**Background**

Heavy fabrication plants move dies, castings and steel bundles between bays that share no crane. They need a rail-guided electric transfer cart: a flat deck on four wheels that runs on floor track under one operator's control. The track is laid and already carries the cart's supply, 36 V AC between its two rails.

**Goals**

- Carry 20 t at 20 m/min in both directions. The load stands on at least 1 × 1 m, its centre within 100 mm of the deck's middle each way.
- Offer a flat, unbroken deck of at least 2,700 × 2,200 mm.
- Make up to eight trips an hour of up to 60 m, on gradients up to 0.5 %.
- Stop within 0.5 m in an emergency, loaded.
- Let one person drive it from beside the cart or from 80 m away, and warn bystanders before it moves.
- Let any wheel be changed without taking out another.

**Constraints**

- Track: 1,435 mm between the rail heads, 24 kg/m rail, head 51 mm wide. Neither rail may touch the frame or be shorted to the other rail.
- Drive input rated at 2,750 W.
- Deck no higher than 750 mm above the rail head; whole cart within 3,400 × 2,900 mm.
- Pass over scrap lying 50 mm above the rail head.
- Own mass up to 7 t, lifted whole by a maintenance crane.
- The supply can be padlocked off while the electrics are open.
- Indoors, with dust and scale, 5 to 40 °C.
- 60 carts a year; a middle-priced product.
- The maker is a builder of heavy handling equipment with cutting, forming, welding, machining and painting of its own, and the usual foundries, heat treaters, gear shops, moulders, electrical suppliers and component dealers.

# The design

**What the wheels and the motor must do**

I allow 5.9 t for the cart, so 25.9 t rolls. With the load 100 mm off centre both ways, the worst wheel carries 49 × 1.083 × 1.132 + 14.5 = 75 kN. A rigid frame on uneven track could rest on two diagonal wheels, with up to 98 × 1.083 + 29 = 135 kN on one. I check for both.

Rolling and flange friction take about 1.5 % of the weight and the gradient 0.5 %: 0.02 × 254 = 5.1 kN. Starting needs more.

**A deck on top of a chassis**

A single welded frame would be lower, but its battered top could not be replaced. I put a separate deck on four pads, 1,000 mm from mid-length and only 200 mm inside the axles. The chassis beams then see little bending: 65 kN × 0.2 m = 13 kN m, or 20 MPa on the two webs alone. Eight M12 bolts enter from below, so the load face has no holes.

The deck does the spanning. Its ribs are 120 × 120 × 12 square hollow section at 400 mm pitch under a 12 mm plate. A 20 t load one metre square rests on three ribs, and one rib takes up to 40 %: 78.5/2 × (1.0 − 0.25) = 29.4 kN m. With its strip of plate a rib has I = 19.5 × 10⁶ mm⁴, so its underside sees 29.4 × 10⁶ × 93 / (19.5 × 10⁶) = 140 MPa, 60 % of S235's yield.

**Large wheels, each on its own short axle**

Wheels of 350 mm would lower the deck, but the gear case reaches 145 mm below the axle and would hang 30 mm above the rail. With 500 mm wheels the lowest fixed point, the foot of the bearing seats, is 80 mm up. I buy stock crane wheels, bored to order. Their flange tips stand 2 mm above the top plate's underside, so the plate has a window over each.

A through axle would tie two wheels together at every repair. Each wheel instead gets a short axle between two spherical roller bearings 250 mm apart. At 75 kN it bends with 75 × 0.25/4 = 4.7 kN m. Taken as 90 mm round to allow for the keyseat, that is 65 MPa, and 118 MPa on two diagonal wheels. Quenched and tempered 42CrMo4 carries both: it endures about 400 MPa in rotating bending, or 133 with a notch factor of 3.

A 25 mm web stands over each bearing. The housing bears up against a level seat and lengthwise against an upright one, so a wheel set leaves downward. The web is weakest beside the seat, 140 mm deep: 37.5 kN × 108 mm / 81,700 mm³ = 50 MPa, and 89 MPa on two diagonal wheels. Shims of 0 to 4 mm under each housing face set the wheels square and level after welding, since the chassis is not machined.

**Keeping two live rails apart**

Phenolic laminate parts every wheel from its axle: a sleeve 8 mm thick, two side washers and the key. The sleeve bears 75,000/(100 × 120) = 6 MPa.

A sprung carbon brush on each wheel's inner rim face collects the current. Two brushes serve each rail. Each is rated 160 A, because it takes everything when the other wheel loses contact.

**One motor, two driven wheels**

One driven wheel is too little. When lightly loaded it carries 53 kN, which at a friction of 0.1 gives 5.3 kN against the 5.1 needed, and nothing is left for starting. Two motors would need two brakes and a way to share the load. I use one 2.2 kW motor and a cross shaft.

Three helical stages, 101:19, 77:17 and 83:17, give 117.6. At 1,500 rpm the wheels turn at 12.8 rpm, which is 20 m/min. The motor's 14 N m becomes 14 × 117.6 × 0.9 = 1,480 N m, or 5.9 kN at the rails, and 1.8 times that, 10.7 kN, for starting.

The cross shaft sits before the last stage, where torque is 4.9 times lower than at the wheels. It is 28 mm thick and joined by gear couplings that slide back, so either driven wheel comes out alone. Where two gears share a shaft, their equal hands set the thrusts against each other.

Both gear cases ride on their axles, and a rubber-bushed ear holds each from turning. If the far wheel takes all the peak torque, its bush bears 2,666 × (1 + 17/83)/0.228 = 14.1 kN against a rating of 18. The brake puts 14.3 kN on it, or 15.8 with the gears' friction.

**Stopping and control**

A spring-applied 23 N m brake on the motor's tail gives 23 × 117.6/0.25 = 10.8 kN at the rails. That slows 25.9 t at 0.42 m/s², over 0.13 m. The rotor's inertia and a falling gradient stretch this to about 0.2 m, plus the brake's delay.

The operator uses a wired pendant or a radio, chosen by a key. The stop on the cart opens a disconnect. It and the operator's stop also drop the contactor and set the brake. Two lamps with sounders start a second before the cart.

**A drawer for the electrics**

The control box slides out 380 mm from under the deck's edge, where its lid lifts off. Its cables follow in an energy chain. The padlockable breaker is fixed to the chassis, not to the drawer, so it stays locked while the box is open. The leads of both driven wheels share one steel conduit, so that their fields cancel; the motor's cores run in the other.

**How sixty a year are made**

Plates are laser-cut, and their tabs and notches need no tooling. The top plate is bent four times and follows a 95 mm dip at mid-length. The deck's ribs and beams and the chassis's cross members are sawn from stock sections.

The eight corner housings are one sand casting in ductile iron, 480 a year, which repays a pattern. Gear cases and lantern are grey iron, with 1.5° of draft and 3 mm of machining stock. Gears are hobbed in 16MnCr5 and case-hardened, and their bores are then ground. The reducer's two halves have their dowel holes and ear bored together.

**Order of assembly and service**

The chassis is welded and painted, then lies upside down. Wheel sets, with the gear cases on the driven ones, are lowered into their seats one by one, shimmed and bolted. The cross shaft goes in before the far drive, and once the sets are bolted the couplings slide home, the ears are pinned and the shaft's guard is closed. The cart is then turned upright. Box, brushes and cables follow, then the deck over two pins, one in a hole and one in a slot.

**Check against the brief**

- Payload 20 t: static strength met by calculation. The deck's cross beams are stressed most: 27.6 kN m / 150,000 mm³ = 184 MPa without the deck plate's help, against a yield of 235. Fatigue of these beams' welds isn't shown; it must be worked out from the yearly loads, which the buyer has yet to give. A load test is still due.
- Speed: met, 20 m/min.
- Gradient: 5.9 kN against 5.1 by calculation; the friction allowed for is to be tested.
- Eight trips an hour: 24 minutes' running, but the motor is rated S2, for single short runs. Its maker must confirm this duty; motor heating to be tested.
- Drive input: met at the motor, 36 V × 76 A = 2,736 W; starting draws more. With the rectifier's 150 W it is 2,886 W, so the buyer must be asked where the limit applies.
- Deck: met, 3,000 × 2,500 mm, 682 mm above the rail.
- Overall: met, 3,037 mm over the stop button and 2,590 mm over the lifting lugs.
- Scrap: met, 80 mm clear.
- Track: met, with 11 mm of side play.
- Mass: 5.9 t allowed for, to be weighed.
- Lifting: met, by four plates below the side members, with slings from a spreader beam wider than the deck. If two plates carry all, a 20 mm pin presses 29,000/(15 × 20) = 97 MPa, against 235.
- Dust and scale: lip seals, a lid gasket and air filters; to be tested.
- Emergency stop: about 0.2 m plus delay, to be tested.
- Range: the radio is rated for 100 m; to be tested in the bay.
- Start warning and padlocking: met.
- Rail insulation: met when clean; to be tested with dust and scale on the laminate.
- Wheel change: met, each set leaves alone.
- 40 °C: to be tested. The rectifier's heat sink warms by 38 K at rated power, to 78 °C, and the box's other losses warm its air first. Held at the current limit it would pass 85 °C, and a thermal switch stops the cart. At rated power some 65 W of other losses would do the same, so they must be added up, and the sink or fan enlarged if need be.
- 5 °C: a cold start is to be tested.
- Price: not costed; due before release.

The weak spots that remain:

- There is no springing, so the track must be kept level; the buyer must be asked how level it lies.
- A foot that carries over 2 t must stand on a rib. The deck still needs marks over the ribs, and it is open whether the buyer's loads have such feet.
- If the far driven wheel grips alone, twice the rated torque would put 2,962 × 17/83 = 607 N m on the cross shaft's couplings, against a rating of 600. The controller's limit is therefore 1.8 times the rated torque, or 137 A. The couplings then carry 2,666 × 17/83 = 546 N m, and the laminate wheel key bears 2,666/0.0615/(7 × 62) = 100 MPa. Both need testing. The brake acts through the same parts and puts 23 × 117.6 × 17/83 = 554 N m on the couplings and 101 MPa on the key; the gears' friction makes that about 594 N m and 113 MPa. This leaves the couplings a margin of only 1 %, so their test must include emergency stops; if they fail it, they must be a size larger or the brake weaker.
- The reducer's halves can be replaced only as a pair.
- Nothing senses obstacles; the operator must watch the track. From 80 m that can't keep a person from being run down, so the safety of people on the track is missed. Before release each end must get a safety laser scanner that stops the cart short of anyone in its way, over its full width and not just between the rails. The model doesn't have these scanners yet. Still to be worked out are their places, as the drawer fills the middle of one end; their leads, as the energy chain and its entry plate are full; a stop circuit with two channels; and the depth of the watched field, which follows from the measured stop.

design.py (build123d, millimetres) builds the pieces and their assembly, and ends with product, the parts list, where each made piece names the folder of its shop programs. Its other words: bodies: what moves as one, the first standing still; joins: how the copies of a body hold; joints: a tree, each at 0 in the pose drawn; couples: gears, screws, belts and cables; rolls: how it runs on the floor; cables: drawn only; order: each copy with the way it comes from, and how far; show: about six seconds of the product at work; along: threaded on before the wire is fixed; carries: the load of its use; yearly: how many are made in a year; spec: the ratings, loads, sizes and flows of such a product; drives: what moves each axis; tools: tool points with their payload; tolerances: datums, sizes and fits that matter, by piece. Part 1 of 5:

FILE: design.py
"""20T rail-powered transfer cart: a bolted upper deck on a welded chassis, four insulated wheels, one DC motor."""

from math import acos, atan, atan2, cos, degrees, dist, hypot, pi, radians, sin, sqrt, tan

from build123d import *


# ---------------------------------------------------------------- main sizes
LENGTH, WIDTH = 3000, 2500
GAUGE, SIDE_PLAY = 1435, 11  # standard gauge, between the heads of 24 kg/m rails
AXLE_X = 1200
TREAD_D, FLANGE_D, WHEEL_W, FLANGE_T = 500, 550, 130, 22
AXLE_Z = FLANGE_D / 2  # the cart stands on its flanges; the rail head would lie 25 higher
WHEEL_Y = (GAUGE - SIDE_PLAY) / 2 - FLANGE_T + WHEEL_W / 2
BEARING_OUT = 125  # from the wheel's middle to each bearing, and to the web over it
CORNERS = [(1, -1), (1, 1), (-1, -1), (-1, 1)]  # near and far driven wheel, near and far idle wheel
SIDES = (-1, 1)
CLEAR = {3: 3.2, 4: 4.5, 5: 5.5, 6: 6.6, 8: 9, 10: 11, 16: 17.5, 20: 22}  # clearance holes for metric screws
TIGHT = 0.02  # a shaft's oversize in a bearing, or in a keyed hub that stands against a shoulder
LOCK = {8: (8.7, 13.5, 2.5), 12: (13, 25.4, 2.5), 16: (17, 25.4, 3.4), 20: (21.4, 39, 3.4)}  # wedge-locking washers: bore, outside, thickness
WASHER_M6, WASHER_M16, SPRING_WASHER, SET_SCREW = (6.4, 12, 1.6), (17, 30, 3), (8.4, 18, 2), (6, 8)

# ---------------------------------------------------------------- wheel sets (z outboard from the wheel's middle)
RECESS_D, HUB_D, HUB_W = 444, 170, 120  # hub
WEB_AT_HUB, WEB_AT_RIM = 30, 84  # the web is dished on both sides
WHEEL_DRAFT, WHEEL_FILLET, FLANGE_R, THROAT_R = 4, 10, 10, 5
SEAT_D, SLEEVE_D, WASHER_D, WASHER_T = 100, 116, 160, 5  # insulation
WHEEL_KEY = (28, 25, 90)  # laminate, through the sleeve into axle and hub
KEY_PLAY, SLEEVE_SLOT = (0.05, 0.5), WHEEL_KEY[0] + 0.4  # the key's play across and along its seat; the sleeve's slot is open inboard
WHEEL_KEY_DEPTH, SLEEVE_TIGHT, STUB_PLAY = 10, 0.09, 0.06  # the play allows for the hollow shaft's shrinking under its gear
COLLAR_D, COLLAR_T, SEAL_LAND_D, STUB_LAND_D = 140, 11, 110, 80
WHEEL_BEARING = (90, 160, 40)  # 22218
HOUSING_BORE_D = WHEEL_BEARING[1] + 0.05  # G7, so that the outer ring can float
FLOAT, LOCATING_RING = 2.5, (146, WHEEL_BEARING[1] - 0.4)  # a wheel's outboard bearing floats so far each way; two rings of that thickness locate the inboard one
WHEEL_SEAL, STUB_SEAL = (SEAL_LAND_D, 140, 12), (STUB_LAND_D, 100, 10)
KEEPER_D, STUB_KEEPER_D, KEEPER_T, KEEPER_THREAD = 108, 72, 14, 36
AXLE_NUT, AXLE_NUT_FACE, AXLE_NUT_SLOT = (WHEEL_BEARING[0], 120, 16), 108, (10, 4)  # KMK 18, on each driven axle behind its locating bearing
AXLE_PITCH, AXLE_THREAD, AXLE_RELIEF = 2, 20, (87, 3)  # the thread M90 x 2 with its relief, which lies partly under the bearing
HOUSING_R, HOUSING_W, HOUSING_FACE = 108, 90, 114
LEG_W, LEG_T, LEG_REACH, LEG_BOLT, LEG_HOLE = 70, 39, 168, 140, 25  # the hole leaves room for the shims
TONGUE_W, TONGUE_H, SPOT_FROM = 60, 9, 108  # the tongue lies in the seat's groove
SHIM_T, SHIM_L = 2, 260  # under each tongue; made up from 0 to 4 in steps of 0.1 until the wheels stand square and level
HOLD_D, HOUSING_HOLD = 9, [(-86, -86), (-86, 96), (96, -86)]  # holes for the machine table
COVER_D, COVER_T, COVER_PCD, COVER_BORE, COVER_THREAD, COVER_SINK = 208, 12, 184, 144, 22, 6
END_FLOAT, STOCK, DRAFT = 0.2, 3, 1.5  # bearings' end float; machining stock and draft of the castings
CAST_R, ROOT_R = 3, 2  # the castings' corners, and those at the roots of ribs and bosses

# ---------------------------------------------------------------- chassis
TOP_Z, TOP_T, TOP_BEND_R = 560, 12, 20
DIP, DIP_X, DIP_ANGLE = 95, 750, 38
DIP_RUN = DIP / tan(radians(DIP_ANGLE))
UNDER_Z = TOP_Z - TOP_T
SIDE_Y, SIDE_T, SIDE_Z = 1245, 15, 415
END_X, END_T = 1497, 12
INSIDE_X = END_X - END_T
END_Z, END_KNEE_Y, ARCH_Y, ARCH_Z = 372, 950, 350, 447
TAB_Y, TAB_Z = (580, 690), 265
WEB_T, BEAM_Z, BEAM_FLANGE_T, BEAM_LAND = 25, 151, 25, 10
WEB_Z = BEAM_Z + BEAM_FLANGE_T
BEAM_IN, BEAM_OUT = WHEEL_Y - BEARING_OUT - WEB_T / 2, WHEEL_Y + BEARING_OUT + WEB_T / 2
FORK_X, FORK_W = 912, 190
SEAT_W, SEAT_T, SEAT_L, GROOVE_W, GROOVE_H = 100, 25, 278, TONGUE_W + 2, 8
GROOVE_FLARE, GROOVE_CHAMFER = (15, 4), 1.5  # lead the tongue in at the open end and at the lips
SEAT_LIP = HOUSING_FACE + SHIM_T - GROOVE_H
SEAT_BACK = SEAT_LIP + SEAT_T
NUT_POCKET, BOLT_POCKET = (31.5, 19), (24, 36)  # width, depth; the pocket holds an M20 nut by its flats and its back
KNEE_X, KNEE_Z, KNEE_T = 900, 107, 20
LIFT_X, LIFT_T, LIFT_Z, LIFT_HOLE, LIFT_HOLE_D = 883, 15, 255, (1200, 287), 40
GUSSET_X, GUSSET_T, DIAPHRAGM_T, VENT_CLIP = 390, 12, 15, 25
RIB_W, RIB_T, RIB_Z = 40, 12, 278
CROSS_H, CROSS_W, CROSS_T = 250, 100, 16
CONDUIT_D, CONDUIT_T, CONDUIT_L, CONDUIT_Y = 48.3, 3.2, 1500, 580  # 1 1/2 inch pipe
CONDUIT_Z = UNDER_Z - DIP - CROSS_H - CONDUIT_D / 2
WINDOW_L, WINDOW_W, WINDOW_R = 180, 60, 15  # over each wheel's flange
CABLE_HOLE, CABLE_HOLE_D = (1420, 490), 30
LOOP, LOOP_R, LOOP_LEG, LOOP_Z, LOOP_XS = (20, 4), 20, 24, 476, (-1110, 1110, 1300)  # loops of flat bar carry the cables along the inner webs
LOOP_FOOT, LOOP_HEEL_R = 20, 8
CROSS_LOOP_X, CROSS_LOOP_YS = LIFT_X + CROSS_W / 2, [210 * k for k in range(-2, 3)]  # more of them under the last cross member
RISER_X = 1015  # where the cables rise from the conduits

# ---------------------------------------------------------------- upper deck
DECK_T, RIM_T, RIM_IN, DECK_H, DECK_GAP = 12, 20, 10, 120, 15
DECK_Z = TOP_Z + DECK_GAP
DECK_TOP = DECK_Z + DECK_H + DECK_T
RIM_X, RIM_Y = LENGTH / 2 - RIM_IN, WIDTH / 2 - RIM_IN
BOX_WALL, BOX_R = 12, 24  # the deck's frame is of square hollow section
PAD_X, PAD_L, PAD_W, PAD_BOLT, PAD_HOLE = 1000, 490, 150, 195, 15  # the M12 bolts' holes are drilled after welding, from one template that sits on the pins
RIB_PITCH = 400
RIB_YS = [k * RIB_PITCH for k in range(-2, 3)]
TIE_XS = (-480, 0, 480)
TIE_YS = [k * RIB_PITCH + RIB_PITCH / 2 for k in range(-2, 2)]
PIN_D, PIN_L, PIN_HOLE, PIN_SLOT = 24, 50, 25, 37  # two pins under one beam: one in a hole, one in a slot toward it
LUG_X, LUG_H, LUG_OUT, LUG_T, LUG_HOLE_D = 940, 100, 55, 12, 25

# ---------------------------------------------------------------- gearing (z outboard from the case's joint)
HELIX, PRESSURE, BACKLASH = 10, 20, 0.2
GEARS = {  # module, teeth, hand, from z, to z
    "input pinion": (1.25, 19, 1, -11, 16), "lay gear": (1.25, 101, -1, -10, 14),
    "lay pinion": (2, 17, -1, -46, -10), "cross gear": (2, 77, 1, -44, -12),
    "final pinion": (2.5, 17, 1, -8, 46), "output gear": (2.5, 83, -1, -6, 44),
}
PITCH_R = {name: m * teeth / 2 / cos(radians(HELIX)) for name, (m, teeth, *_) in GEARS.items()}
RATIO_1, RATIO_2, RATIO_3 = (GEARS[a][1] / GEARS[b][1] for a, b in (("lay gear", "input pinion"), ("cross gear", "lay pinion"), ("output gear", "final pinion")))


def polar(radius, angle, centre=(0, 0)):
    return centre[0] + radius * cos(radians(angle)), centre[1] + radius * sin(radians(angle))


def heading(a, b):
    return degrees(atan2(b[1] - a[1], b[0] - a[0]))


def apex(a, to_a, b, to_b):
    """The point at these distances from a and b, to the right of the line from a to b."""
    span = dist(a, b)
    return polar(to_a, heading(a, b) - degrees(acos((to_a**2 + span**2 - to_b**2) / (2 * to_a * span))), a)


OUTPUT_AT, INPUT_AT, DIAGONAL = (0, 0), (180, 0), 45
CROSS_AT = polar(PITCH_R["output gear"] + PITCH_R["final pinion"], DIAGONAL)
LAY_AT = apex(INPUT_AT, PITCH_R["input pinion"] + PITCH_R["lay gear"], CROSS_AT, PITCH_R["lay pinion"] + PITCH_R["cross gear"])
CASE_Y, CASE_HALF, ROOM_HALF, CASE_WALL, CASE_FLOOR = 483, 82, 50, 10, 10
CASE_FLANGE_T, CASE_FLANGE_OUT, CASE_SCREW_OUT = 14, 32, 22
RACE_Z = 48  # where the bearings begin
OUTPUT_BEARING, CROSS_BEARING, LAY_BEARING, INPUT_BEARING = (75, 115, 20), (30, 62, 16), (25, 52, 15), (20, 47, 14)
OUTPUT_SEAL, CROSS_SEAL, INPUT_SEAL = (75, 100, 10), (28, 47, 7), (20, 40, 7)
STUB_D, HOLLOW_HALF, OUTPUT_SEAT_D, HOLLOW_COLLAR_D = 55, 84, 85, 91
CROSS_SEAT_D, LAY_SEAT_D, CROSS_D, CROSS_END_L, INPUT_END_D, INPUT_END = 35, 28, 28, 76, 18, (-83, -113)
CROSS_END_Z, COUPLING_GAP, SLIDE = -146, 3, 0.04  # the couplings slide on by hand, and set screws hold them
LAY_SPACER_D = 32  # a ring beside the lay pinion and a sleeve beside the lay gear give their bearings the abutment of 30.6 that a 6205 needs
OUTPUT_RING_FACE, CROSS_RING_D = (86, 1), 40  # rings hold the output and cross gears against their shoulders, and bear on the bearings' inner rings alone
CENTRE_DEPTH = 3  # of the centre holes on which the pinions are ground
INPUT_NECK = (20.5, -32, 36)  # the neck lets the hob run out: diameter, from, to
CROSS_HALF = CASE_Y + CROSS_END_Z - CROSS_END_L - COUPLING_GAP
KEYS = {  # DIN 6885 A: width, height, length, depth in the shaft
    "output": (16, 10, 140, 6), "output gear": (22, 14, 45, 9), "cross gear": (10, 8, 32, 5), "lay gear": (8, 7, 22, 4), "coupling": (8, 7, 70, 4),
    "input": (6, 6, 25, 3.5), "motor": (8, 7, 28, 4), "brake": (6, 6, 20, 3.5), "wheel": (*WHEEL_KEY, WHEEL_KEY_DEPTH),
}
KEY_Z = {"output gear": 19, "cross gear": -26, "lay gear": 3, "coupling": CROSS_END_Z - CROSS_END_L / 2, "input": sum(INPUT_END) / 2}
KEY_GAP = 0.3  # over a key's back
NEAR_ROOM = [(*OUTPUT_AT, 113), (190, -20, 53), (*LAY_AT, 71), (*CROSS_AT, 86)]  # circles that the case wraps
FAR_ROOM = [(*OUTPUT_AT, 113), (CROSS_AT[0], -73, 40), (*CROSS_AT, 40), (-73, CROSS_AT[1], 40)]
EAR_OUT, EAR_R, BUSH, BUSH_CORE = 228, 40, (16, 55, 80), 34  # a bush bears 14.1 kN when its wheel takes all of the peak torque, and 14.3 plus friction from the brake
NEAR_EAR, FAR_EAR = polar(EAR_OUT, 180 - DIAGONAL), polar(EAR_OUT, DIAGONAL)
BRACKET_T, BRACKET_W, BRACKET_FOOT, TORQUE_PAD = 10, 70, 32, (90, 118, 10)
FORK_GAP, FORK_PLAY = BUSH[2] + 2 * WASHER_M16[2], 3  # two washers fill the fork on the side where there is room; the bolt's slot lies along the arm
FAR_RIBS, FAR_RIB_MID, FAR_RIB = (-72, -48, -24, 24, 48, 72), 8, (14, 9, 40)
PLUG_D, LEVEL_UP = 12, 72  # the oil stands at the level hole's lower lip, at the middle of the cross shaft's lowest rollers
NEAR_PLUGS, FAR_PLUGS = [(20, -94), (-66, LEVEL_UP), (25, 122)], [(0, -96), (-96, LEVEL_UP), (-66, 110)]  # oil drain, level and breather, used from inboard
DOWEL_D, DOWEL_L = 8, 40  # the dowels enter before the bearings do


def on_flange(circle, angle):
    return polar(circle[2] + CASE_SCREW_OUT, angle, circle[:2])


def paired(spots):
    """With their images across the diagonal, so that one casting serves as both halves."""
    return spots + [(y, x) for x, y in spots]


NEAR_SCREWS = [on_flange(NEAR_ROOM[k], a) for k, a in ((0, 140), (0, 180), (0, 225), (0, 282), (1, 282), (1, 345), (2, 0), (2, 60), (3, 105))]
NEAR_SCREWS += [tuple((a + b) / 2 for a, b in zip(*NEAR_SCREWS[3:5]))]
NEAR_DOWELS = [on_flange(NEAR_ROOM[0], 202), on_flange(NEAR_ROOM[2], 30)]
FAR_SCREWS = [on_flange(FAR_ROOM[0], 225), on_flange(FAR_ROOM[2], DIAGONAL)]
FAR_SCREWS += paired([on_flange(FAR_ROOM[0], 270), on_flange(FAR_ROOM[1], 315), (on_flange(FAR_ROOM[1], 0)[0], FAR_RIB_MID)])
FAR_DOWELS = paired([(50, on_flange(FAR_ROOM[0], 270)[1])])
COVER_JACKS, FAR_JACKS = [on_flange(NEAR_ROOM[0], 253), on_flange(NEAR_ROOM[3], 75)], [on_flange(FAR_ROOM[0], 248), on_flange(FAR_ROOM[2], 15)]  # M8 threads that part the halves
BORES = {  # place, bearing, seal's bore, boss radius
    "output": (OUTPUT_AT, OUTPUT_BEARING, OUTPUT_SEAL[1], 68), "cross": (CROSS_AT, CROSS_BEARING, CROSS_SEAL[1], 40),
    "lay": (LAY_AT, LAY_BEARING, INPUT_SEAL[1], 36), "input": (INPUT_AT, INPUT_BEARING, INPUT_SEAL[1], 36),
}
GEAR_COUPLING, JAW_COUPLING = (70, 61, 44), (55, 30, 18)  # size 25: sleeve, its length, hubs; size 24: diameter, each hub, spider

# ---------------------------------------------------------------- guard round the cross shaft (from its axis, z toward the near side)
GUARD_IN, GUARD_TOP, GUARD_LIP, GUARD_HALF = 38, 70, 14, CASE_Y - CASE_HALF - 4
GUARD_SCREW_UP, GUARD_SCREW_Y, GUARD_NOTCH, GUARD_HANGER_HOLE = 57, 250, 3, (13, 8)

# ---------------------------------------------------------------- motor and brake (z from the motor's flange to its tail)
MOTOR_Y, MOTOR_D, MOTOR_FLANGE_D, MOTOR_FLANGE_L, MOTOR_L = -318, 170, 204, 24, 276
MOTOR_SHAFT, MOTOR_SPIGOT, MOTOR_PCD, MOTOR_FOOT = (24, 50), (130, 3.5), 186, 14  # shaft and spigot of IEC 90, the bolt circle the motor maker's own
LANTERN_L = CASE_Y - CASE_HALF + MOTOR_Y
LANTERN_D, LANTERN_BORE, LANTERN_BASE, LANTERN_FLANGE_T = 120, 106, 14, 16
LANTERN_TURNED, LANTERN_RIB, LANTERN_RIBS = 32, (8, 85), 6  # beyond that length the body stays as cast; the ribs' thickness and reach at the flange
LANTERN_SPIGOT, LANTERN_HOLE, LANTERN_PCD = (66, 3), 58, 88
BRAKE_D, BRAKE_PCD, DISC_T, ARMATURE_T, AIR_GAP, COIL_T = 150, 132, 10, 9, 0.3, 36  # size 12
BRAKE_HUB_Z, BRAKE_HUB_L = MOTOR_L + 1, 24
CIRCLIP, CIRCLIP_LUG, CIRCLIP_GROOVE = (1.2, 2.6), (4, 2), (19, 1.3)  # DIN 471 for 20, on each side of the brake's hub: thickness, back; lug, its hole; groove
COIL_Z = MOTOR_L + DISC_T + ARMATURE_T + AIR_GAP
HOOD_T, HOOD_L, HOOD_R, HOOD_LAP, HOOD_SCREWS = 1.5, 82, 8, 18, (70, 160, 250, 340)
HOOD_Z = MOTOR_L - HOOD_LAP
LEVER_D, LEVER_Z, LEVER_ANGLE, LEVER_OUT, BRAKE_LEAD_ANGLE = 10, MOTOR_L + 44, 48, 135, 180
LEVER_SLOT, LEVER_PLAY, BRAKE_LEAD_HOLE = (32, 12), 8, 12  # the lever swings 10 degrees toward the motor, 15 at the hood
YOKE_SCREWS, DRAIN_ANGLE, DRAIN = [(55, 115), (55, 205)], 80, (6, 8, 18)  # screw heads under the motor: angle, z; the drain in its flange: thread, its length, height
TERMINAL_BOX = (40, 70, 80, 175)  # height, width, length, middle

# ---------------------------------------------------------------- brushes (z toward the wheel, from its inner face)
BRUSH_X, BRUSH_Z, BRUSH = 1445, 314, (25, 32, 36)
HOLDER, HOLDER_GAP, POCKET_R, POCKET_PLAY = (40, 64, 55), 5, 6.5, 0.2
HOLDER_CAP_T, PIGTAIL_D, PIGTAIL_SLOT = 10, 7, 8  # the pigtail is a braid of 25 mm2, and lies in an open slot of the cap
BLOCK_T = INSIDE_X - BRUSH_X - HOLDER[0] / 2
HOLDER_SCREW_Y, TAB_SCREW_ZS, BLOCK_SINK = 24, (-22, -54), (13, 12)
HOLDER_MID, HOLDER_BACK = -HOLDER_GAP - HOLDER[2] / 2, -HOLDER_GAP - HOLDER[2]
CAP_BACK = HOLDER_BACK - HOLDER_CAP_T
SPRING_D, SPRING_WIRE, SPRING_FREE, SPRING_COILS, SPRING_SEAT = 18, 1.2, 67, 8, (18.5, 4)
SPRING_FLOOR = HOLDER_BACK - SPRING_SEAT[1]
SPRING_FITTED = -SPRING_FLOOR - BRUSH[2]
RIM_FACE_Y = WHEEL_Y - WHEEL_W / 2
SWITCH_TAB, SWITCH_TAB_Y, SWITCH_TAB_Z, SWITCH_TAB_HOLE = (50, 8, 170), -533, 306, (20, 10)
LAMP_X, LAMP_Y, LAMP_Z, LAMP_D, LAMP_H, LAMP_SCREW = 1440, 470, 420, 72, 112, 47
LAMP_ANGLE = (80, 6, 120)

# ---------------------------------------------------------------- control box (from the middle of its underside)
BOX_FACE_X, BOX_Z, BOX = -1478, 225, (350, 480, 200)
BOX_X = BOX_FACE_X + BOX[0] / 2
SHEET_T, SHEET_R, RELIEF, SEAM, LID_H, LID_PLAY = 1.5, 1.5, 5, 0.2, 22, 0.5
BEAD = 10  # sealant in the box's corners shuts their seams and reliefs
GASKET, GASKET_GAP = (10, 3), 2  # foam tape in the lid, squeezed by a third
LID = (BOX[0] + 2 * (SHEET_T + LID_PLAY), BOX[1] + 2 * (SHEET_T + LID_PLAY), LID_H)
LID_SCREW_X, LID_SCREW_Z = 120, 189  # one at the front and one in each side; the walls' free edges spring out to the lid as they are tightened
PANEL_Z, PANEL_HOLE, PANEL_YS = 97, 22.5, {"lamp": 150, "key": 50, "reset": -50, "stop": -150}
LEGEND, LEGEND_FIELD = (48, 30, 1.5), (14, 26, 0.5)  # a plate under the bezel of lamp, key and reset, and its sunk field
ANTENNA_AT, SMA_D = (206, 40), 6.35  # in the rear wall, on an SMA bulkhead thread 1/4-36
FAN_AT, INTAKE_AT, FAN, FAN_PITCH, VENT_D = (135, 60), (-135, 60), (80, 38), 71.5, 76  # in the rear wall, each behind a filter; the fan blows outward
FILTER, FILTER_SEAT, LOUVRE, LOUVRES = (86, 12), 8, (60, 6, 9), 7  # side, depth; under the screws' heads; a louvre's length, gap and pitch
MOUNT, MOUNT_T, MOUNT_Z = (326, 460), 5, 12
MOUNT_POSTS, BOX_BOLT = [(a * 90, b * 222) for a, b in CORNERS], (130, 226)
BOX_BOLTS = [(-BOX_BOLT[0], s * BOX_BOLT[1]) for s in SIDES]  # two screws lock the drawer
CAN_PITCH, CAN_POST, CAN_THREAD = 65, (13, 5), 9  # the capacitor bank
CAN_XS = [CAN_PITCH * k for k in range(-2, 3)]
BUSBAR, BUSBAR_GAP = (40, 3, 285), 9
PILLAR_Y, PILLAR_FLATS, PILLAR_STUD = 35, 24, 8  # an insulating pillar under each of the busbars' terminals takes the cables' pull off the cans
UNITS = {  # middles on the mounting plate, body, screws from the middle
    "Heat sink": ([(65, FAN_AT[0])], (140, FAN[0], 83), [(x, y) for x in (-55, 55) for y in (-48, 48)]),
    "Controller": ([(78, -155)], (140, 120, 55), [(x, y) for x in (-78, 78) for y in (-48, 48)]),
    "Capacitor": ([(x, 0) for x in CAN_XS], (64, 64, 100), [(0, -40), (0, 40)]),
    "Contactor": ([(-52, -180)], (60, 60, 80), [(-38, 0), (38, 0)]),
    "Resistor": ([(10, -72), (112, -72)], (72, 44, 26), [(-44, 0), (44, 0)]),  # precharge, braking
    "Receiver": ([(-105, 185)], (85, 60, 35), [(-50, 0), (50, 0)]),
    "Converter": ([(-103, -75)], (90, 50, 30), [(-53, 0), (53, 0)]),
}
SINK_BASE, SINK_WALL, SINK_PLENUM, SINK_CHANNELS = 12, 3, 15, (12, 4.5, 6)  # the channels' count, width and pitch
THERMAL_AT, THERMAL, THERMAL_STUD = (-55, -32), (13, 12), (4, 6)  # the thermal switch on the sink
UNIT_FOOT, STUD, TERMINAL, TERMINAL_THREAD = 4, (8, 8), (16, 8), 13
RECTIFIER, RECTIFIER_SCREW = (108, 48, 25), 60
DISCONNECT = (60, 60, 72)  # behind the stop button
STUDS = {"Capacitor": [(0, -14), (0, 14)], "Resistor": [(-25, 0), (25, 0)]}
TERMINALS = {  # tapped M8, one for each power lug
    "Rectifier": [(x, 0) for x in (-39, -13, 13, 39)], "Disconnect": [(16, -15), (16, 15)], "Contactor": [(16, -14), (-16, 14)], "Controller": [(x, -10) for x in (-48, -16, 16, 48)],
    "Busbar": [(a * CAN_PITCH / 2, b * PILLAR_Y) for b in SIDES for a in SIDES],
}
BRUSH_LUG, POWER_LUG = (6, 14, 2.5, 10), (8, 17, 3, 12)  # for 25 and 35 mm2: screw, the palm's width and thickness, barrel
BARREL_TOP, BARREL_END, BARREL_L = (20, 0, 24), (34, 0, 7), 20  # where the cable enters an angled lug, and a straight one
BOARD_AT, BOARD, BOARD_POST, SOCKET_H = (-90, 100), (136, 100, 1.6), 16, 12
BOARD_HOLES = [(x, y) for x in (-60, 0, 60) for y in (-29, 29)]
SOCKETS = {  # keyed plugs along both edges of the board
    "key": (-36, -42), "lamp": (-20, -42), "reset": (-4, -42), "stop": (12, -42), "supply": (28, -42), "contactor": (44, -42), "fan": (60, -42),
    "radio": (-52, 42), "pendant": (-22, 42), "controller": (10, 42), "brake": (33, 42), "far lamp": (45, 42), "near lamp": (57, 42),
}
CRADLE, LIP, LIP_X, LIP_MITRE = (40, 4), (35, 4), -1487, 45
RUNNER, RUNNER_FROM, RUNNER_SCREWS, RUNNER_PLAY = (35, 10), -140, (-120, 15, 150), 1  # the box is a drawer on two runners, whose tails stay under the hold-down strips
RUNNER_CHAMFER = 5  # on the lower outer edge; it clears the root of R6 in a rolled angle (EN 10056-1)
DRAWER_TRAVEL, HOLD_DOWN = 380, (12, 6, 312)  # so far out the lid lifts off, and a screw in each tail meets the rail's end
CRADLE_Y = BOX[1] / 2 + RUNNER[1] + RUNNER_PLAY + CRADLE[1]
HANGER, HANGER_R, HANGER_XS = (40, 6), 20, (-1420, -1160)
HEAD_RAIL, HANGER_TOP = (50, 6, 300), UNDER_Z - 12  # angles under the top plate, on which hangers and straps lap

# ---------------------------------------------------------------- the drawer's cables and the breaker
CHAIN_CABLES = {  # side by side in an energy chain, from the near side: diameter, lane on the tray
    "motor minus": (11, 3), "brake": (6, 4), "motor plus": (11, 5), "near lamp": (6, 6), "pendant": (10, 7), "near feed": (11, 6), "far feed": (11, 4), "far lamp": (6, 2),
}
ENTRY, ENTRY_OPENING, ENTRY_SCREW, ENTRY_SEAT = (147, 58, 14), (112, 36), (65, 16), 5  # an entry plate in the rear wall, on the cut-out of a 24-pole industrial connector
ENTRY_Z, ENTRY_ROW, ENTRY_PITCH = 149, 9, 14
ENTRIES = {name: ((k - (len(CHAIN_CABLES) - 1) / 2) * ENTRY_PITCH, ENTRY_Z + SIDES[k % 2] * ENTRY_ROW) for k, name in enumerate(CHAIN_CABLES)}
CHAIN, CHAIN_INSIDE, CHAIN_R, CHAIN_PITCH, CHAIN_BAR = (131, 36), (115, 25), 55, 46, 16
CHAIN_X, CHAIN_RUNS = -990, (50, 250)  # the middle of its bend, and its straights to the drawer and to the tray; the bend moves half as far as the drawer
CHAIN_EAR, CHAIN_CLAMP = (30, 14, 12), 8  # each end bracket has two tapped ears, and clamps the cables
CHAIN_BRACKET, CHAIN_BRACKET_T, CHAIN_BRACKET_Z, CHAIN_BRACKET_SCREWS = (200, 170, 60), 3, 118, [(s * 60, down) for s in SIDES for down in (18, 48)]
TRAY_T, TRAY_EAR, TRAY_Z = 5, 25, BOX_Z + CHAIN_BRACKET_Z + 2 * CHAIN_R  # the tray lies from web to web, and has an ear on the inner face of each hanger
TRAY_XS = [x - s * HANGER[0] / 2 for x, s in zip(HANGER_XS, SIDES)]
LANE_X, LANE_PITCH, LANE_SLOT, CABLE_TIE = -1242, 12, (6, 10), (4.8, 1.3)  # lanes in threes, with a slot for a cable tie on either side
LANES = [LANE_X - k * LANE_PITCH - k // 3 * LANE_SLOT[0] for k in range(9)]
CABLE_TIES = [(LANES[lane], y) for lane, y in ((4, -500), (4, -200), (7, -200), (4, 200), (7, 200), (1, 500))]
BREAKER, BREAKER_Z, BREAKER_EAR, BREAKER_SCREW = (200, 100, 160), 314, (24, 4), 35  # in a case of its own on the far hangers, where it stays locked while the drawer is out
BREAKER_X, BREAKER_Y = sum(HANGER_XS) / 2, CRADLE_Y + HANGER[1] + BREAKER[1] / 2
BREAKER_HANDLE, BREAKER_GRIP, HASP_D = (64, 12), (70, 14, 20), 8
GLAND, GLAND_ROW = (25, 28), 14
GLANDS = {name: (LANES[lane], BREAKER_Y + row * GLAND_ROW) for name, lane, row in (("near driven", 0, -1), ("far driven", 1, 1), ("far feed", 4, -1), ("near feed", 6, 1), ("near idle", 8, -1))}
IDLE_RISER_Y = -545  # where the near idle brush's lead comes up to the tray
TRAY_NOTCHES = [(LANES[0], BREAKER_Y, 100), (LANES[8], IDLE_RISER_Y, 72)]  # last lane, middle, width; open to the front, so that no iron closes round an AC lead
IN_CONDUIT = {  # the conduit's side, and how far outboard of its axis each cable lies; the two AC leads share the far one
    "motor minus": (-1, -10.5), "brake": (-1, 0), "motor plus": (-1, 10.5), "near driven": (1, -10.5), "far driven": (1, 1.5), "far lamp": (1, 11.5),
}

# ---------------------------------------------------------------- pendant box
BIN_X, BIN_Y, BIN_Z, BIN, BIN_SLOPE, BIN_T = -1350, -1105, 117, (300, 140, 205), 35, 2
STRAP, STRAP_X, STRAP_Z, STRAP_BOLT_ZS = (50, 8), 78, 150, (260, 300)
PENDANT, PENDANT_R = (220, 66, 50), 6


# ================================================================ sketch helpers
def outline(*corners):
    """A flat face through its corners: (x, y), or (x, y, radius) where one is rounded."""
    with BuildSketch() as face:
        Polygon(*[c[:2] for c in corners], align=None)
        for x, y, radius in (c for c in corners if len(c) == 3):
            fillet(face.vertices().sort_by_distance((x, y, 0))[0], radius)
    return face.sketch


def mirrored(half):
    """The corners of a right half, followed by those of the left."""
    return [*half, *[(-c[0], *c[1:]) for c in reversed(half)]]


def wrapped(circles, out=0):
    """The face that a band round these circles (x, y, radius; counter-clockwise) encloses, grown by out."""
    pairs = list(zip(circles, circles[1:] + circles[:1]))
    normals = [heading(a, b) - degrees(acos((a[2] - b[2]) / dist(a[:2], b[:2]))) for a, b in pairs]
    with BuildSketch() as face:
        with BuildLine():
            for (a, b), start, end in zip(pairs, normals[-1:] + normals, normals):
                ThreePointArc(*[polar(a[2] + out, t, a[:2]) for t in (start, start + (end - start) % 360 / 2, end)])
                Line(polar(a[2] + out, end, a[:2]), polar(b[2] + out, end, b[:2]))
        make_face()
    return face.sketch


def contour(start, steps, edge=1.0, bore=False):
    """Points (radius, z) along the steps (diameter, to z) of a shaft or a bore, each outer corner chamfered."""
    way, points = -1 if bore else 1, []
    for k, (d, end) in enumerate(steps):
        rises = [way * (d - steps[n][0]) / 2 if 0 <= n < len(steps) else 2 * edge for n in (k - 1, k + 1)]
        first, last = (min(edge, rise / 3 if rise < 2 * edge else edge) for rise in rises)
        points += [(d / 2 - way * first, start), (d / 2, start + first)] if first > 0 else [(d / 2, start)]
        points += [(d / 2, end - last), (d / 2 - way * last, end)] if last > 0 else [(d / 2, end)]
        start = end
    return points


def section(outside, inside=None):
    """The half section of a turned piece, to be revolved about z."""
    inside = inside or [(0, outside[0][1]), (0, outside[-1][1])]
    return Plane.XZ * outline(*outside, *reversed(inside))


def ring(bore, outside, width, start=0, edge=0.5):
    return section(contour(start, [(outside, start + width)], edge), contour(start, [(bore, start + width)], edge, bore=True))


def key_slot(key, shaft_d, z):
    """The floor of a keyseat on a shaft's +x side."""
    width, _, length, depth = KEYS[key]
    with BuildSketch(Plane((shaft_d / 2 - depth, 0, z), (0, 0, 1), (1, 0, 0))) as slot:
        SlotOverall(length, width)
    return slot.sketch


def keyway_top(key, shaft_d):
    return shaft_d / 2 - KEYS[key][3] + KEYS[key][1] + KEY_GAP


def keyway(key, shaft_d, z=0):
    """The section of a hub's keyway on its +x side."""
    half, top = KEYS[key][0] / 2, keyway_top(key, shaft_d)
    return Plane.XY.offset(z) * outline((0, -half), (top, -half), (top, half), (0, half))


def twist(gear):
    """Degrees that a gear's teeth turn in a millimetre of its width."""
    return GEARS[gear][2] * degrees(tan(radians(HELIX)) / PITCH_R[gear])


def teeth(gear):
    """A helical involute gear with a gap on +x at its lower face. The flanks are hobbed and hardened but not ground"""
    module, count, _, low, high = GEARS[gear]
    pitch_r, slant = PITCH_R[gear], atan(tan(radians(PRESSURE)) / cos(radians(HELIX)))
    gap, corner = pi * pitch_r / count / 2 + BACKLASH / 2, 0.25 * module
    land = gap - 1.25 * module * tan(slant) - corner * tan(pi / 4 - slant / 2)
    flank = []  # radius, angle from the middle of the gap: the hob's rounded corner, then the involute
    for lean in (0, 0.3, 0.6, 0.85, 1.05, pi / 2 - slant):
        roll = module * tan(lean)
        x, y = pitch_r - module - corner * cos(lean), roll + corner * sin(lean)
        flank.append((hypot(x, y), degrees((land - roll) / pitch_r + atan2(y, x))))
    base, first = pitch_r * cos(slant), flank[-1][0]
    for k in range(1, 7):
        radius = first + (pitch_r + module - first) * k / 6
        flank.append((radius, degrees(gap / pitch_r - tan(slant) + slant + sqrt((radius / base) ** 2 - 1) - acos(base / radius))))
    edges, step = [], 360 / count
    for at in (k * step for k in range(count)):
        rising, falling = [polar(r, at + a) for r, a in flank], [polar(r, at + step - a) for r, a in reversed(flank)]
        edges += [Edge.make_three_point_arc(polar(flank[0][0], at - flank[0][1]), polar(flank[0][0], at), rising[0]), Edge.make_spline([Vector(p) for p in rising]),
                  Edge.make_three_point_arc(rising[-1], polar(flank[-1][0], at + step / 2), falling[0]), Edge.make_spline([Vector(p) for p in falling])]
    face = Face(Wire(edges)).translate((0, 0, low))
    return Solid.extrude_linear_with_rotation(face, (0, 0, low), (0, 0, high - low), twist(gear) * (high - low))


def tip_d(gear):
    return 2 * (PITCH_R[gear] + GEARS[gear][0])


def bolt_circle(pcd, count, first=0):
    return [polar(pcd / 2, first + k * 360 / count) for k in range(count)]


def discs(spots, d, z=0):
    """Circles at these places, level at z."""
    with BuildSketch(Plane.XY.offset(z)) as circles:
        with Locations(*spots):
            Circle(d / 2)
    return circles.sketch


def frame(origin, x=None, z=(0, 0, 1)):
    return Plane(origin=origin, x_dir=x, z_dir=z).location


# ================================================================ chassis
def stepped(z, below=0, radii=(0, 0)):
    """The right half of a line that follows the dip, from the middle outward; below: how far it lies under the line at z."""
    back = below * tan(radians(DIP_ANGLE / 2))
    corners = [(DIP_X + back, z - below - DIP, radii[0]), (DIP_X + DIP_RUN + back, z - below, radii[1])]
    return [c if c[2] else c[:2] for c in corners]


UNDERSIDE = stepped(TOP_Z, TOP_T, (TOP_BEND_R + TOP_T, TOP_BEND_R))
PAD_BOLTS = [(sx * PAD_X, sy * WHEEL_Y + s * PAD_BOLT) for sx, sy in CORNERS for s in SIDES]
WINDOWS = [(sx * AXLE_X, sy * (RIM_FACE_Y + FLANGE_T / 2)) for sx, sy in CORNERS]


def make_top_plate():
    upper = mirrored([*stepped(TOP_Z, 0, (TOP_BEND_R, TOP_BEND_R + TOP_T)), (LENGTH / 2, TOP_Z)][::-1])
    lower = mirrored([*UNDERSIDE, (LENGTH / 2, UNDER_Z)][::-1])
    with BuildPart() as plate:
        extrude(Plane.XZ * outline(*upper, *reversed(lower)), WIDTH / 2, both=True)
        with BuildSketch(Plane.XY.offset(UNDER_Z)):
            with Locations(*WINDOWS):
                RectangleRounded(WINDOW_L, WINDOW_W, WINDOW_R)
            with Locations(*PAD_BOLTS):
                Circle(PAD_HOLE / 2)
        extrude(amount=TOP_T, mode=Mode.SUBTRACT)
    return plate.part


def make_side_member():
    with BuildPart() as side:
        with BuildSketch():
            top, bottom = mirrored([(INSIDE_X, UNDER_Z), *UNDERSIDE[::-1]]), mirrored([(INSIDE_X, SIDE_Z), *stepped(SIDE_Z)[::-1]])
            add(outline(*top, *reversed(bottom)))
        extrude(amount=SIDE_T)
    return side.part


TAB_SCREWS = [(s * (RIM_FACE_Y + z), BRUSH_Z) for s in SIDES for z in TAB_SCREW_ZS]


def make_end_member():
    with BuildPart() as end:
        with BuildSketch():
            add(outline(*mirrored([(ARCH_Y, ARCH_Z), (TAB_Y[0], END_Z), (TAB_Y[0], TAB_Z, 8), (TAB_Y[1], TAB_Z, 8), (TAB_Y[1], END_Z),
                                   (END_KNEE_Y, END_Z), (SIDE_Y, SIDE_Z), (SIDE_Y, UNDER_Z)])))
        extrude(amount=END_T)
        extrude(discs(TAB_SCREWS, CLEAR[6]), END_T, mode=Mode.SUBTRACT)
    return end.part


def make_beam_web():
    """Notched at each end for the two seats of a corner housing, with a pocket for the upper nut."""
    seat_x, seat_z, nut_x = AXLE_X - SEAT_BACK, AXLE_Z + SEAT_BACK, AXLE_X + LEG_BOLT
    notch = [(seat_x, WEB_Z), (seat_x, AXLE_Z + SEAT_LIP), (AXLE_X - SEAT_LIP, AXLE_Z + SEAT_LIP), (AXLE_X - SEAT_LIP, seat_z)]
    pocket = [(-NUT_POCKET[0] / 2, 0), (-NUT_POCKET[0] / 2, NUT_POCKET[1]), (-BOLT_POCKET[0] / 2, NUT_POCKET[1]), (-BOLT_POCKET[0] / 2, BOLT_POCKET[1], 5)]
    window = [(nut_x + x, seat_z + z, *radius) for x, z, *radius in mirrored(pocket)]
    with BuildPart() as web:
        with BuildSketch():
            add(outline(*mirrored([*notch, *window, (INSIDE_X, seat_z), (INSIDE_X, UNDER_Z), *UNDERSIDE[::-1]])))
            with Locations(*mirrored([CABLE_HOLE])):
                Circle(CABLE_HOLE_D / 2, mode=Mode.SUBTRACT)
        extrude(amount=WEB_T)
    return web.part


def make_beam_flange():
    """Forked at both ends round the wheels."""
    half, end = (BEAM_OUT - BEAM_IN) / 2 + BEAM_LAND, AXLE_X - SEAT_BACK
    with BuildPart() as flange:
        with BuildSketch():
            add(outline(*mirrored([(end, -half), (end, -FORK_W / 2), (FORK_X, -FORK_W / 2, 20), (FORK_X, FORK_W / 2, 20), (end, FORK_W / 2), (end, half)])))
        extrude(amount=BEAM_FLANGE_T)
    return flange.part


def diaphragm(top):
    """Stands between a beam's webs."""
    half = BEARING_OUT - WEB_T / 2
    with BuildPart() as plate:
        with BuildSketch():
            add(outline(*mirrored([(half - VENT_CLIP, WEB_Z), (half, WEB_Z + VENT_CLIP), (half, top - VENT_CLIP), (half - VENT_CLIP, top)])))
        extrude(amount=DIAPHRAGM_T)
    return plate.part


def make_middle_diaphragm():
    return diaphragm(UNDER_Z - DIP)


def make_end_diaphragm():
    return diaphragm(UNDER_Z)


def make_lifting_plate():
    inside = SIDE_Y - SIDE_T
    with BuildPart() as plate:
        with BuildSketch():
            add(outline((BEAM_OUT, WEB_Z), (BEAM_OUT + BEAM_LAND, WEB_Z), (SIDE_Y, LIFT_Z, 30), (SIDE_Y, SIDE_Z), (inside, SIDE_Z), (inside, UNDER_Z), (BEAM_OUT, UNDER_Z)))
            with Locations(LIFT_HOLE):
                Circle(LIFT_HOLE_D / 2, mode=Mode.SUBTRACT)
        extrude(amount=LIFT_T)
    return plate.part


def make_gusset():
    inside = SIDE_Y - SIDE_T
    with BuildPart() as gusset:
        with BuildSketch():
            add(outline((BEAM_OUT, WEB_Z), (BEAM_OUT + BEAM_LAND, WEB_Z), (inside, SIDE_Z - DIP + 10), (inside, UNDER_Z - DIP), (BEAM_OUT, UNDER_Z - DIP)))
        extrude(amount=GUSSET_T)
    return gusset.part


def make_seat_knee():
    """Backs the foot of an upright seat. With the beam's flange over it, its notch is the lower nut's pocket."""
    seat_x, bolt_z = AXLE_X - SEAT_BACK, AXLE_Z - LEG_BOLT
    notch = [(seat_x - deep, bolt_z - wide / 2) for wide, depths in ((NUT_POCKET[0], (0, NUT_POCKET[1])), (BOLT_POCKET[0], (NUT_POCKET[1], BOLT_POCKET[1]))) for deep in depths]
    with BuildPart() as knee:
        with BuildSketch():
            add(outline((KNEE_X, BEAM_Z), (KNEE_X, BEAM_Z - 5), (KNEE_X + 70, KNEE_Z), (seat_x, KNEE_Z), *notch[:-1], (*notch[-1], 5), (notch[-1][0], BEAM_Z)))
        extrude(amount=KNEE_T)
    return knee.part


SEAT_HOLE_X = SEAT_LIP + LEG_BOLT
GROOVE_FLANK = [(0, GROOVE_W / 2), (SEAT_L - GROOVE_FLARE[0], GROOVE_W / 2), (SEAT_L, GROOVE_W / 2 + GROOVE_FLARE[1])]


def make_seat():
    """A flat with a groove in which a housing's tongue lies on its shim. It is milled before welding, as no mill takes the chassis"""
    with BuildPart() as seat:
        Box(SEAT_L, SEAT_W, SEAT_T, align=(Align.MIN, Align.CENTER, Align.MAX))
        extrude(outline(*[(x, -y) for x, y in GROOVE_FLANK], *reversed(GROOVE_FLANK)), -GROOVE_H, mode=Mode.SUBTRACT)
        chamfer(seat.edges().group_by(Axis.Z)[-1].filter_by(lambda edge: abs(edge.center().Y) < GROOVE_FLANK[-1][1]), GROOVE_CHAMFER)
        with Locations((SEAT_HOLE_X, 0)):
            Hole(CLEAR[20] / 2)
    return seat.part


def make_seat_shim():
    """The housing's bolt passes through it, at the origin."""
    with BuildPart() as shim:
        with BuildSketch():
            with Locations((LEG_REACH - LEG_BOLT - SHIM_L / 2, 0)):
                RectangleRounded(SHIM_L, TONGUE_W, 3)
            Circle(LEG_HOLE / 2, mode=Mode.SUBTRACT)
        extrude(amount=SHIM_T)
    return shim.part


def flat_bar(width, thickness, length, holes=(), hole_d=0):
    """Along z from 0, its width along x; holes at these z."""
    with BuildPart() as bar:
        Box(width, thickness, length, align=(Align.CENTER, Align.CENTER, Align.MIN))
        for z in holes:
            with Locations(Plane.XZ * Pos(0, z)):
                Hole(hole_d / 2)
    return bar.part


def angle_bar(leg, wall, length, holes=(), hole_d=0):
    """Along z about its middle, its corner on the axis; holes (x, z) in the leg that lies along x. The rolled root's radius is left out"""
    with BuildPart() as bar:
        with BuildSketch():
            Polygon((0, 0), (leg, 0), (leg, wall), (wall, wall), (wall, leg), (0, leg), align=None)
        extrude(amount=length / 2, both=True)
        for spot in holes:
            with Locations(Plane.XZ * Pos(*spot)):
                Hole(hole_d / 2)
    return bar.part


WEB_RIB_L = AXLE_X - SEAT_BACK - LIFT_X - LIFT_T


def make_web_rib():
    return flat_bar(RIB_W, RIB_T, WEB_RIB_L)


def make_cross_member():
    with BuildPart() as channel:
        with BuildSketch():
            Rectangle(CROSS_H, CROSS_W, align=(Align.CENTER, Align.MIN))
            with Locations((0, CROSS_T)):
                Rectangle(CROSS_H - 2 * CROSS_T, CROSS_W, align=(Align.CENTER, Align.MIN), mode=Mode.SUBTRACT)
        extrude(amount=BEAM_IN, both=True)
    return channel.part


def make_conduit():
    with BuildPart() as pipe:
        with BuildSketch():
            Circle(CONDUIT_D / 2)
            Circle(CONDUIT_D / 2 - CONDUIT_T, mode=Mode.SUBTRACT)
        extrude(amount=CONDUIT_L / 2, both=True)
    return pipe.part


def make_cable_loop():
    """Its two feet lie on z = 0."""
    sole, toe = LOOP[1] / 2, LOOP_R + LOOP_HEEL_R + LOOP_FOOT
    with BuildPart() as loop:
        with BuildSketch(Plane.XZ):
            with BuildLine():
                for s in SIDES:
                    FilletPolyline((s * toe, sole), (s * LOOP_R, sole), (s * LOOP_R, LOOP_LEG), radius=LOOP_HEEL_R)
                ThreePointArc((-LOOP_R, LOOP_LEG), (0, LOOP_LEG + LOOP_R), (LOOP_R, LOOP_LEG))
            trace(line_width=LOOP[1])
        extrude(amount=LOOP[0] / 2, both=True)
    return loop.part


def make_torque_bracket():
    """Two of these hang from a pad under the top plate and take a gear case's ear between them."""
    high = UNDER_Z - TORQUE_PAD[2] - AXLE_Z - FAR_EAR[1]
    with BuildPart() as bracket:
        with BuildSketch():
            add(outline(*mirrored([(BRACKET_FOOT, -BRACKET_FOOT, 20), (BRACKET_W / 2, high)])))
            SlotCenterToCenter(2 * FORK_PLAY, BUSH[0] + 0.5, rotation=DIAGONAL, mode=Mode.SUBTRACT)
        extrude(amount=BRACKET_T)
    return bracket.part


def make_torque_pad():
    with BuildPart() as pad:
        with BuildSketch():
            RectangleRounded(*TORQUE_PAD[:2], 8)
        extrude(amount=TORQUE_PAD[2])
    return pad.part


LAMP_HOLES = [(INSIDE_X - LAMP_X, s * LAMP_SCREW) for s in SIDES]


def make_lamp_bracket():
    return angle_bar(*LAMP_ANGLE, [*LAMP_HOLES], 5)


def make_switch_tab():
    return flat_bar(*SWITCH_TAB, SWITCH_TAB_HOLE[:1], SWITCH_TAB_HOLE[1])


CRADLE_HOLES = [(CRADLE_Y - BOX_BOLT[1], s * BOX_BOLT[0]) for s in SIDES]  # drilled at both ends, to serve on either side
RUNNER_STOP = BOX[0] // 2 + DRAWER_TRAVEL + 5
RUNNER_L = RUNNER_STOP + RUNNER_SCREWS[0] - 2 * RUNNER_FROM
RUNNER_HOLES = sorted({z for x in RUNNER_SCREWS for z in (x - RUNNER_FROM, RUNNER_L + RUNNER_FROM - x)})  # from both ends, to serve on either side; the last takes the stop screw
HANGER_L, STRAP_L = HANGER_TOP - BOX_Z + CRADLE[1], HANGER_TOP - STRAP_Z
STRAP_HOLES = [z - STRAP_Z for z in STRAP_BOLT_ZS]

def make_cradle_rail():
    return angle_bar(*CRADLE, BOX[0], CRADLE_HOLES, CLEAR[6])


def make_cradle_lip():
    """Its hanging leg is mitred at both ends."""
    with BuildPart() as lip:
        add(angle_bar(*LIP, 2 * CRADLE_Y))
        extrude(Plane.ZY * outline(*mirrored([(CRADLE_Y, 0), (CRADLE_Y - LIP[0] * tan(radians(LIP_MITRE)), LIP[0])])), LIP[0], both=True, mode=Mode.INTERSECT)
    return lip.part


def make_hold_down_strip():
    return flat_bar(*HOLD_DOWN)


def make_runner():
    """Its -x edge slides on the rail, and its +y face looks outward."""
    with BuildPart() as runner:
        add(flat_bar(*RUNNER, RUNNER_L, RUNNER_HOLES, 6))
        chamfer(runner.edges().filter_by(Axis.Z).group_by(Axis.X)[0].sort_by(Axis.Y)[-1], RUNNER_CHAMFER)
    return runner.part


def make_head_rail():
    return angle_bar(*HEAD_RAIL)


BREAKER_HOLES = [(0, BREAKER_Z + s * BREAKER_SCREW - HANGER_TOP + HANGER_L) for s in SIDES]


def make_hanger():
    half = HANGER[0] / 2
    with BuildPart() as hanger:
        extrude(outline((-half, 0), (half, 0, HANGER_R), (half, HANGER_L), (-half, HANGER_L)), HANGER[1])
    return hanger.part


def make_breaker_hanger():
    with BuildPart() as hanger:
        add(make_hanger())
        extrude(discs(BREAKER_HOLES, 6), HANGER[1], mode=Mode.SUBTRACT)
    return hanger.part


CHAIN_EARS = [[(CHAIN_EAR[0] / 2 - run, s * (CHAIN[0] + CHAIN_EAR[1]) / 2) for s in SIDES] for run in CHAIN_RUNS]  # from the bend's middle: on the drawer, on the tray
TIE_SPAN = 3 * LANE_PITCH


def make_cable_tray():
    """Carries the chain's fixed end, and the cables from there to the beams and the breaker."""
    front, back = TRAY_XS
    with BuildPart() as tray_plate:
        with BuildSketch():
            with Locations(((front + back) / 2, 0)):
                Rectangle(back - front, 2 * BEAM_IN)
                with GridLocations(0, 2 * CRADLE_Y - TRAY_EAR, 1, 2):
                    Rectangle(back - front + 2 * HANGER[0], TRAY_EAR)
            for lane, y, width in TRAY_NOTCHES:
                with Locations((front, y)):
                    RectangleRounded(2 * (lane + LANE_PITCH - front), width, 8, mode=Mode.SUBTRACT)
            with Locations(*sorted({(x + s * (TIE_SPAN + LANE_SLOT[0]) / 2, y) for x, y in CABLE_TIES for s in SIDES})):
                RectangleRounded(*LANE_SLOT, 1.5, mode=Mode.SUBTRACT)
            with Locations(*[(CHAIN_X + x, y) for x, y in CHAIN_EARS[1]]):
                Circle(CLEAR[5] / 2, mode=Mode.SUBTRACT)
        extrude(amount=TRAY_T)
    return tray_plate.part


GUARD_HANGER_L = HANGER_TOP - (AXLE_Z + CROSS_AT[1] + GUARD_SCREW_UP - GUARD_HANGER_HOLE[0])


def make_guard_hanger():
    return flat_bar(*HANGER, GUARD_HANGER_L, GUARD_HANGER_HOLE[:1], GUARD_HANGER_HOLE[1])


def make_strap():
    return flat_bar(*STRAP, STRAP_L, STRAP_HOLES, CLEAR[8])


def make_deck_pad():
    with BuildPart() as pad:
        with BuildSketch():
            RectangleRounded(PAD_W, PAD_L, 15)
            Circle(PIN_HOLE / 2, mode=Mode.SUBTRACT)
            with Locations((0, -PAD_BOLT), (0, PAD_BOLT)):
                Circle(PAD_HOLE / 2, mode=Mode.SUBTRACT)
        extrude(amount=DECK_GAP)
    return pad.part


PIN_FOOT = (PIN_HOLE + 0.06) / 2
PIN = [(PIN_FOOT - 1, 0), (PIN_FOOT, 1), (PIN_FOOT, DECK_GAP - 1), (PIN_D / 2, DECK_GAP), (PIN_D / 2, PIN_L - 15), (PIN_D / 2 - 4, PIN_L)]


def make_deck_pin():
    with BuildPart() as pin:
        revolve(section(PIN), Axis.Z)
    return pin.part


# ================================================================ upper deck
BEAM_L, MID_RIB_L, END_RIB_L = 2 * (RIM_Y - RIM_T), 2 * PAD_X - DECK_H, RIM_X - RIM_T - PAD_X - DECK_H / 2
TIE_L, EDGE_TIE_L = RIB_PITCH - DECK_H, RIM_Y - RIM_T - RIB_YS[-1] - DECK_H / 2
BEAM_PINS, BEAM_THREADS = [s * WHEEL_Y for s in SIDES], [y for x, y in PAD_BOLTS if x > 0]


def make_deck_plate():
    with BuildPart() as plate:
        with BuildSketch():
            RectangleRounded(LENGTH, WIDTH, 5)
        extrude(amount=DECK_T)
    return plate.part


def make_side_rim():
    return flat_bar(DECK_H, RIM_T, 2 * RIM_X)


def make_end_rim():
    return flat_bar(DECK_H, RIM_T, BEAM_L)


def hollow_section(length):
    """Along z about its middle."""
    with BuildPart() as tube:
        with BuildSketch():
            RectangleRounded(DECK_H, DECK_H, BOX_R)
            RectangleRounded(DECK_H - 2 * BOX_WALL, DECK_H - 2 * BOX_WALL, BOX_R - BOX_WALL, mode=Mode.SUBTRACT)
        extrude(amount=length / 2, both=True)
    return tube.part


def make_deck_beam():
    """Its -y wall lies on the pads."""
    with BuildPart() as beam:
        add(hollow_section(BEAM_L))
        with BuildSketch(Plane.XZ.offset(DECK_H / 2)):
            with Locations((0, BEAM_PINS[0])):
                Circle(PIN_HOLE / 2)
            with Locations((0, BEAM_PINS[1])):
                SlotOverall(PIN_SLOT, PIN_HOLE, rotation=90)
            with Locations(*[(0, z) for z in BEAM_THREADS]):
                Circle(12 / 2)
        extrude(amount=-BOX_WALL, mode=Mode.SUBTRACT)
    return beam.part


def make_middle_rib():
    return hollow_section(MID_RIB_L)


def make_end_rib():
    return hollow_section(END_RIB_L)


def make_rib_tie():
    return hollow_section(TIE_L)


def make_rim_tie():
    return hollow_section(EDGE_TIE_L)


def make_deck_lug():
    with BuildPart() as lug:
        with BuildSketch():
            with BuildLine():
                ThreePointArc((LUG_OUT - LUG_H / 2, -LUG_H / 2), (LUG_OUT, 0), (LUG_OUT - LUG_H / 2, LUG_H / 2))
                Polyline((LUG_OUT - LUG_H / 2, LUG_H / 2), (0, LUG_H / 2), (0, -LUG_H / 2), (LUG_OUT - LUG_H / 2, -LUG_H / 2))
            make_face()
            with Locations((LUG_OUT / 2, 0)):
                Circle(LUG_HOLE_D / 2, mode=Mode.SUBTRACT)
        extrude(amount=LUG_T)
    return lug.part


# ================================================================ wheel sets
THROAT_Z = FLANGE_T - WHEEL_W / 2


def wheel_recess(side):
    """The cast recess on one side, from the rim to the hub."""
    slope = tan(radians(WHEEL_DRAFT))
    rim, hub = (WHEEL_W - WEB_AT_RIM) / 2, (HUB_W - WEB_AT_HUB) / 2
    return [(RECESS_D / 2, side * WHEEL_W / 2), (RECESS_D / 2 - slope * rim, side * WEB_AT_RIM / 2, WHEEL_FILLET),
            (HUB_D / 2 + slope * hub, side * WEB_AT_HUB / 2, WHEEL_FILLET / 2), (HUB_D / 2, side * HUB_W / 2)]
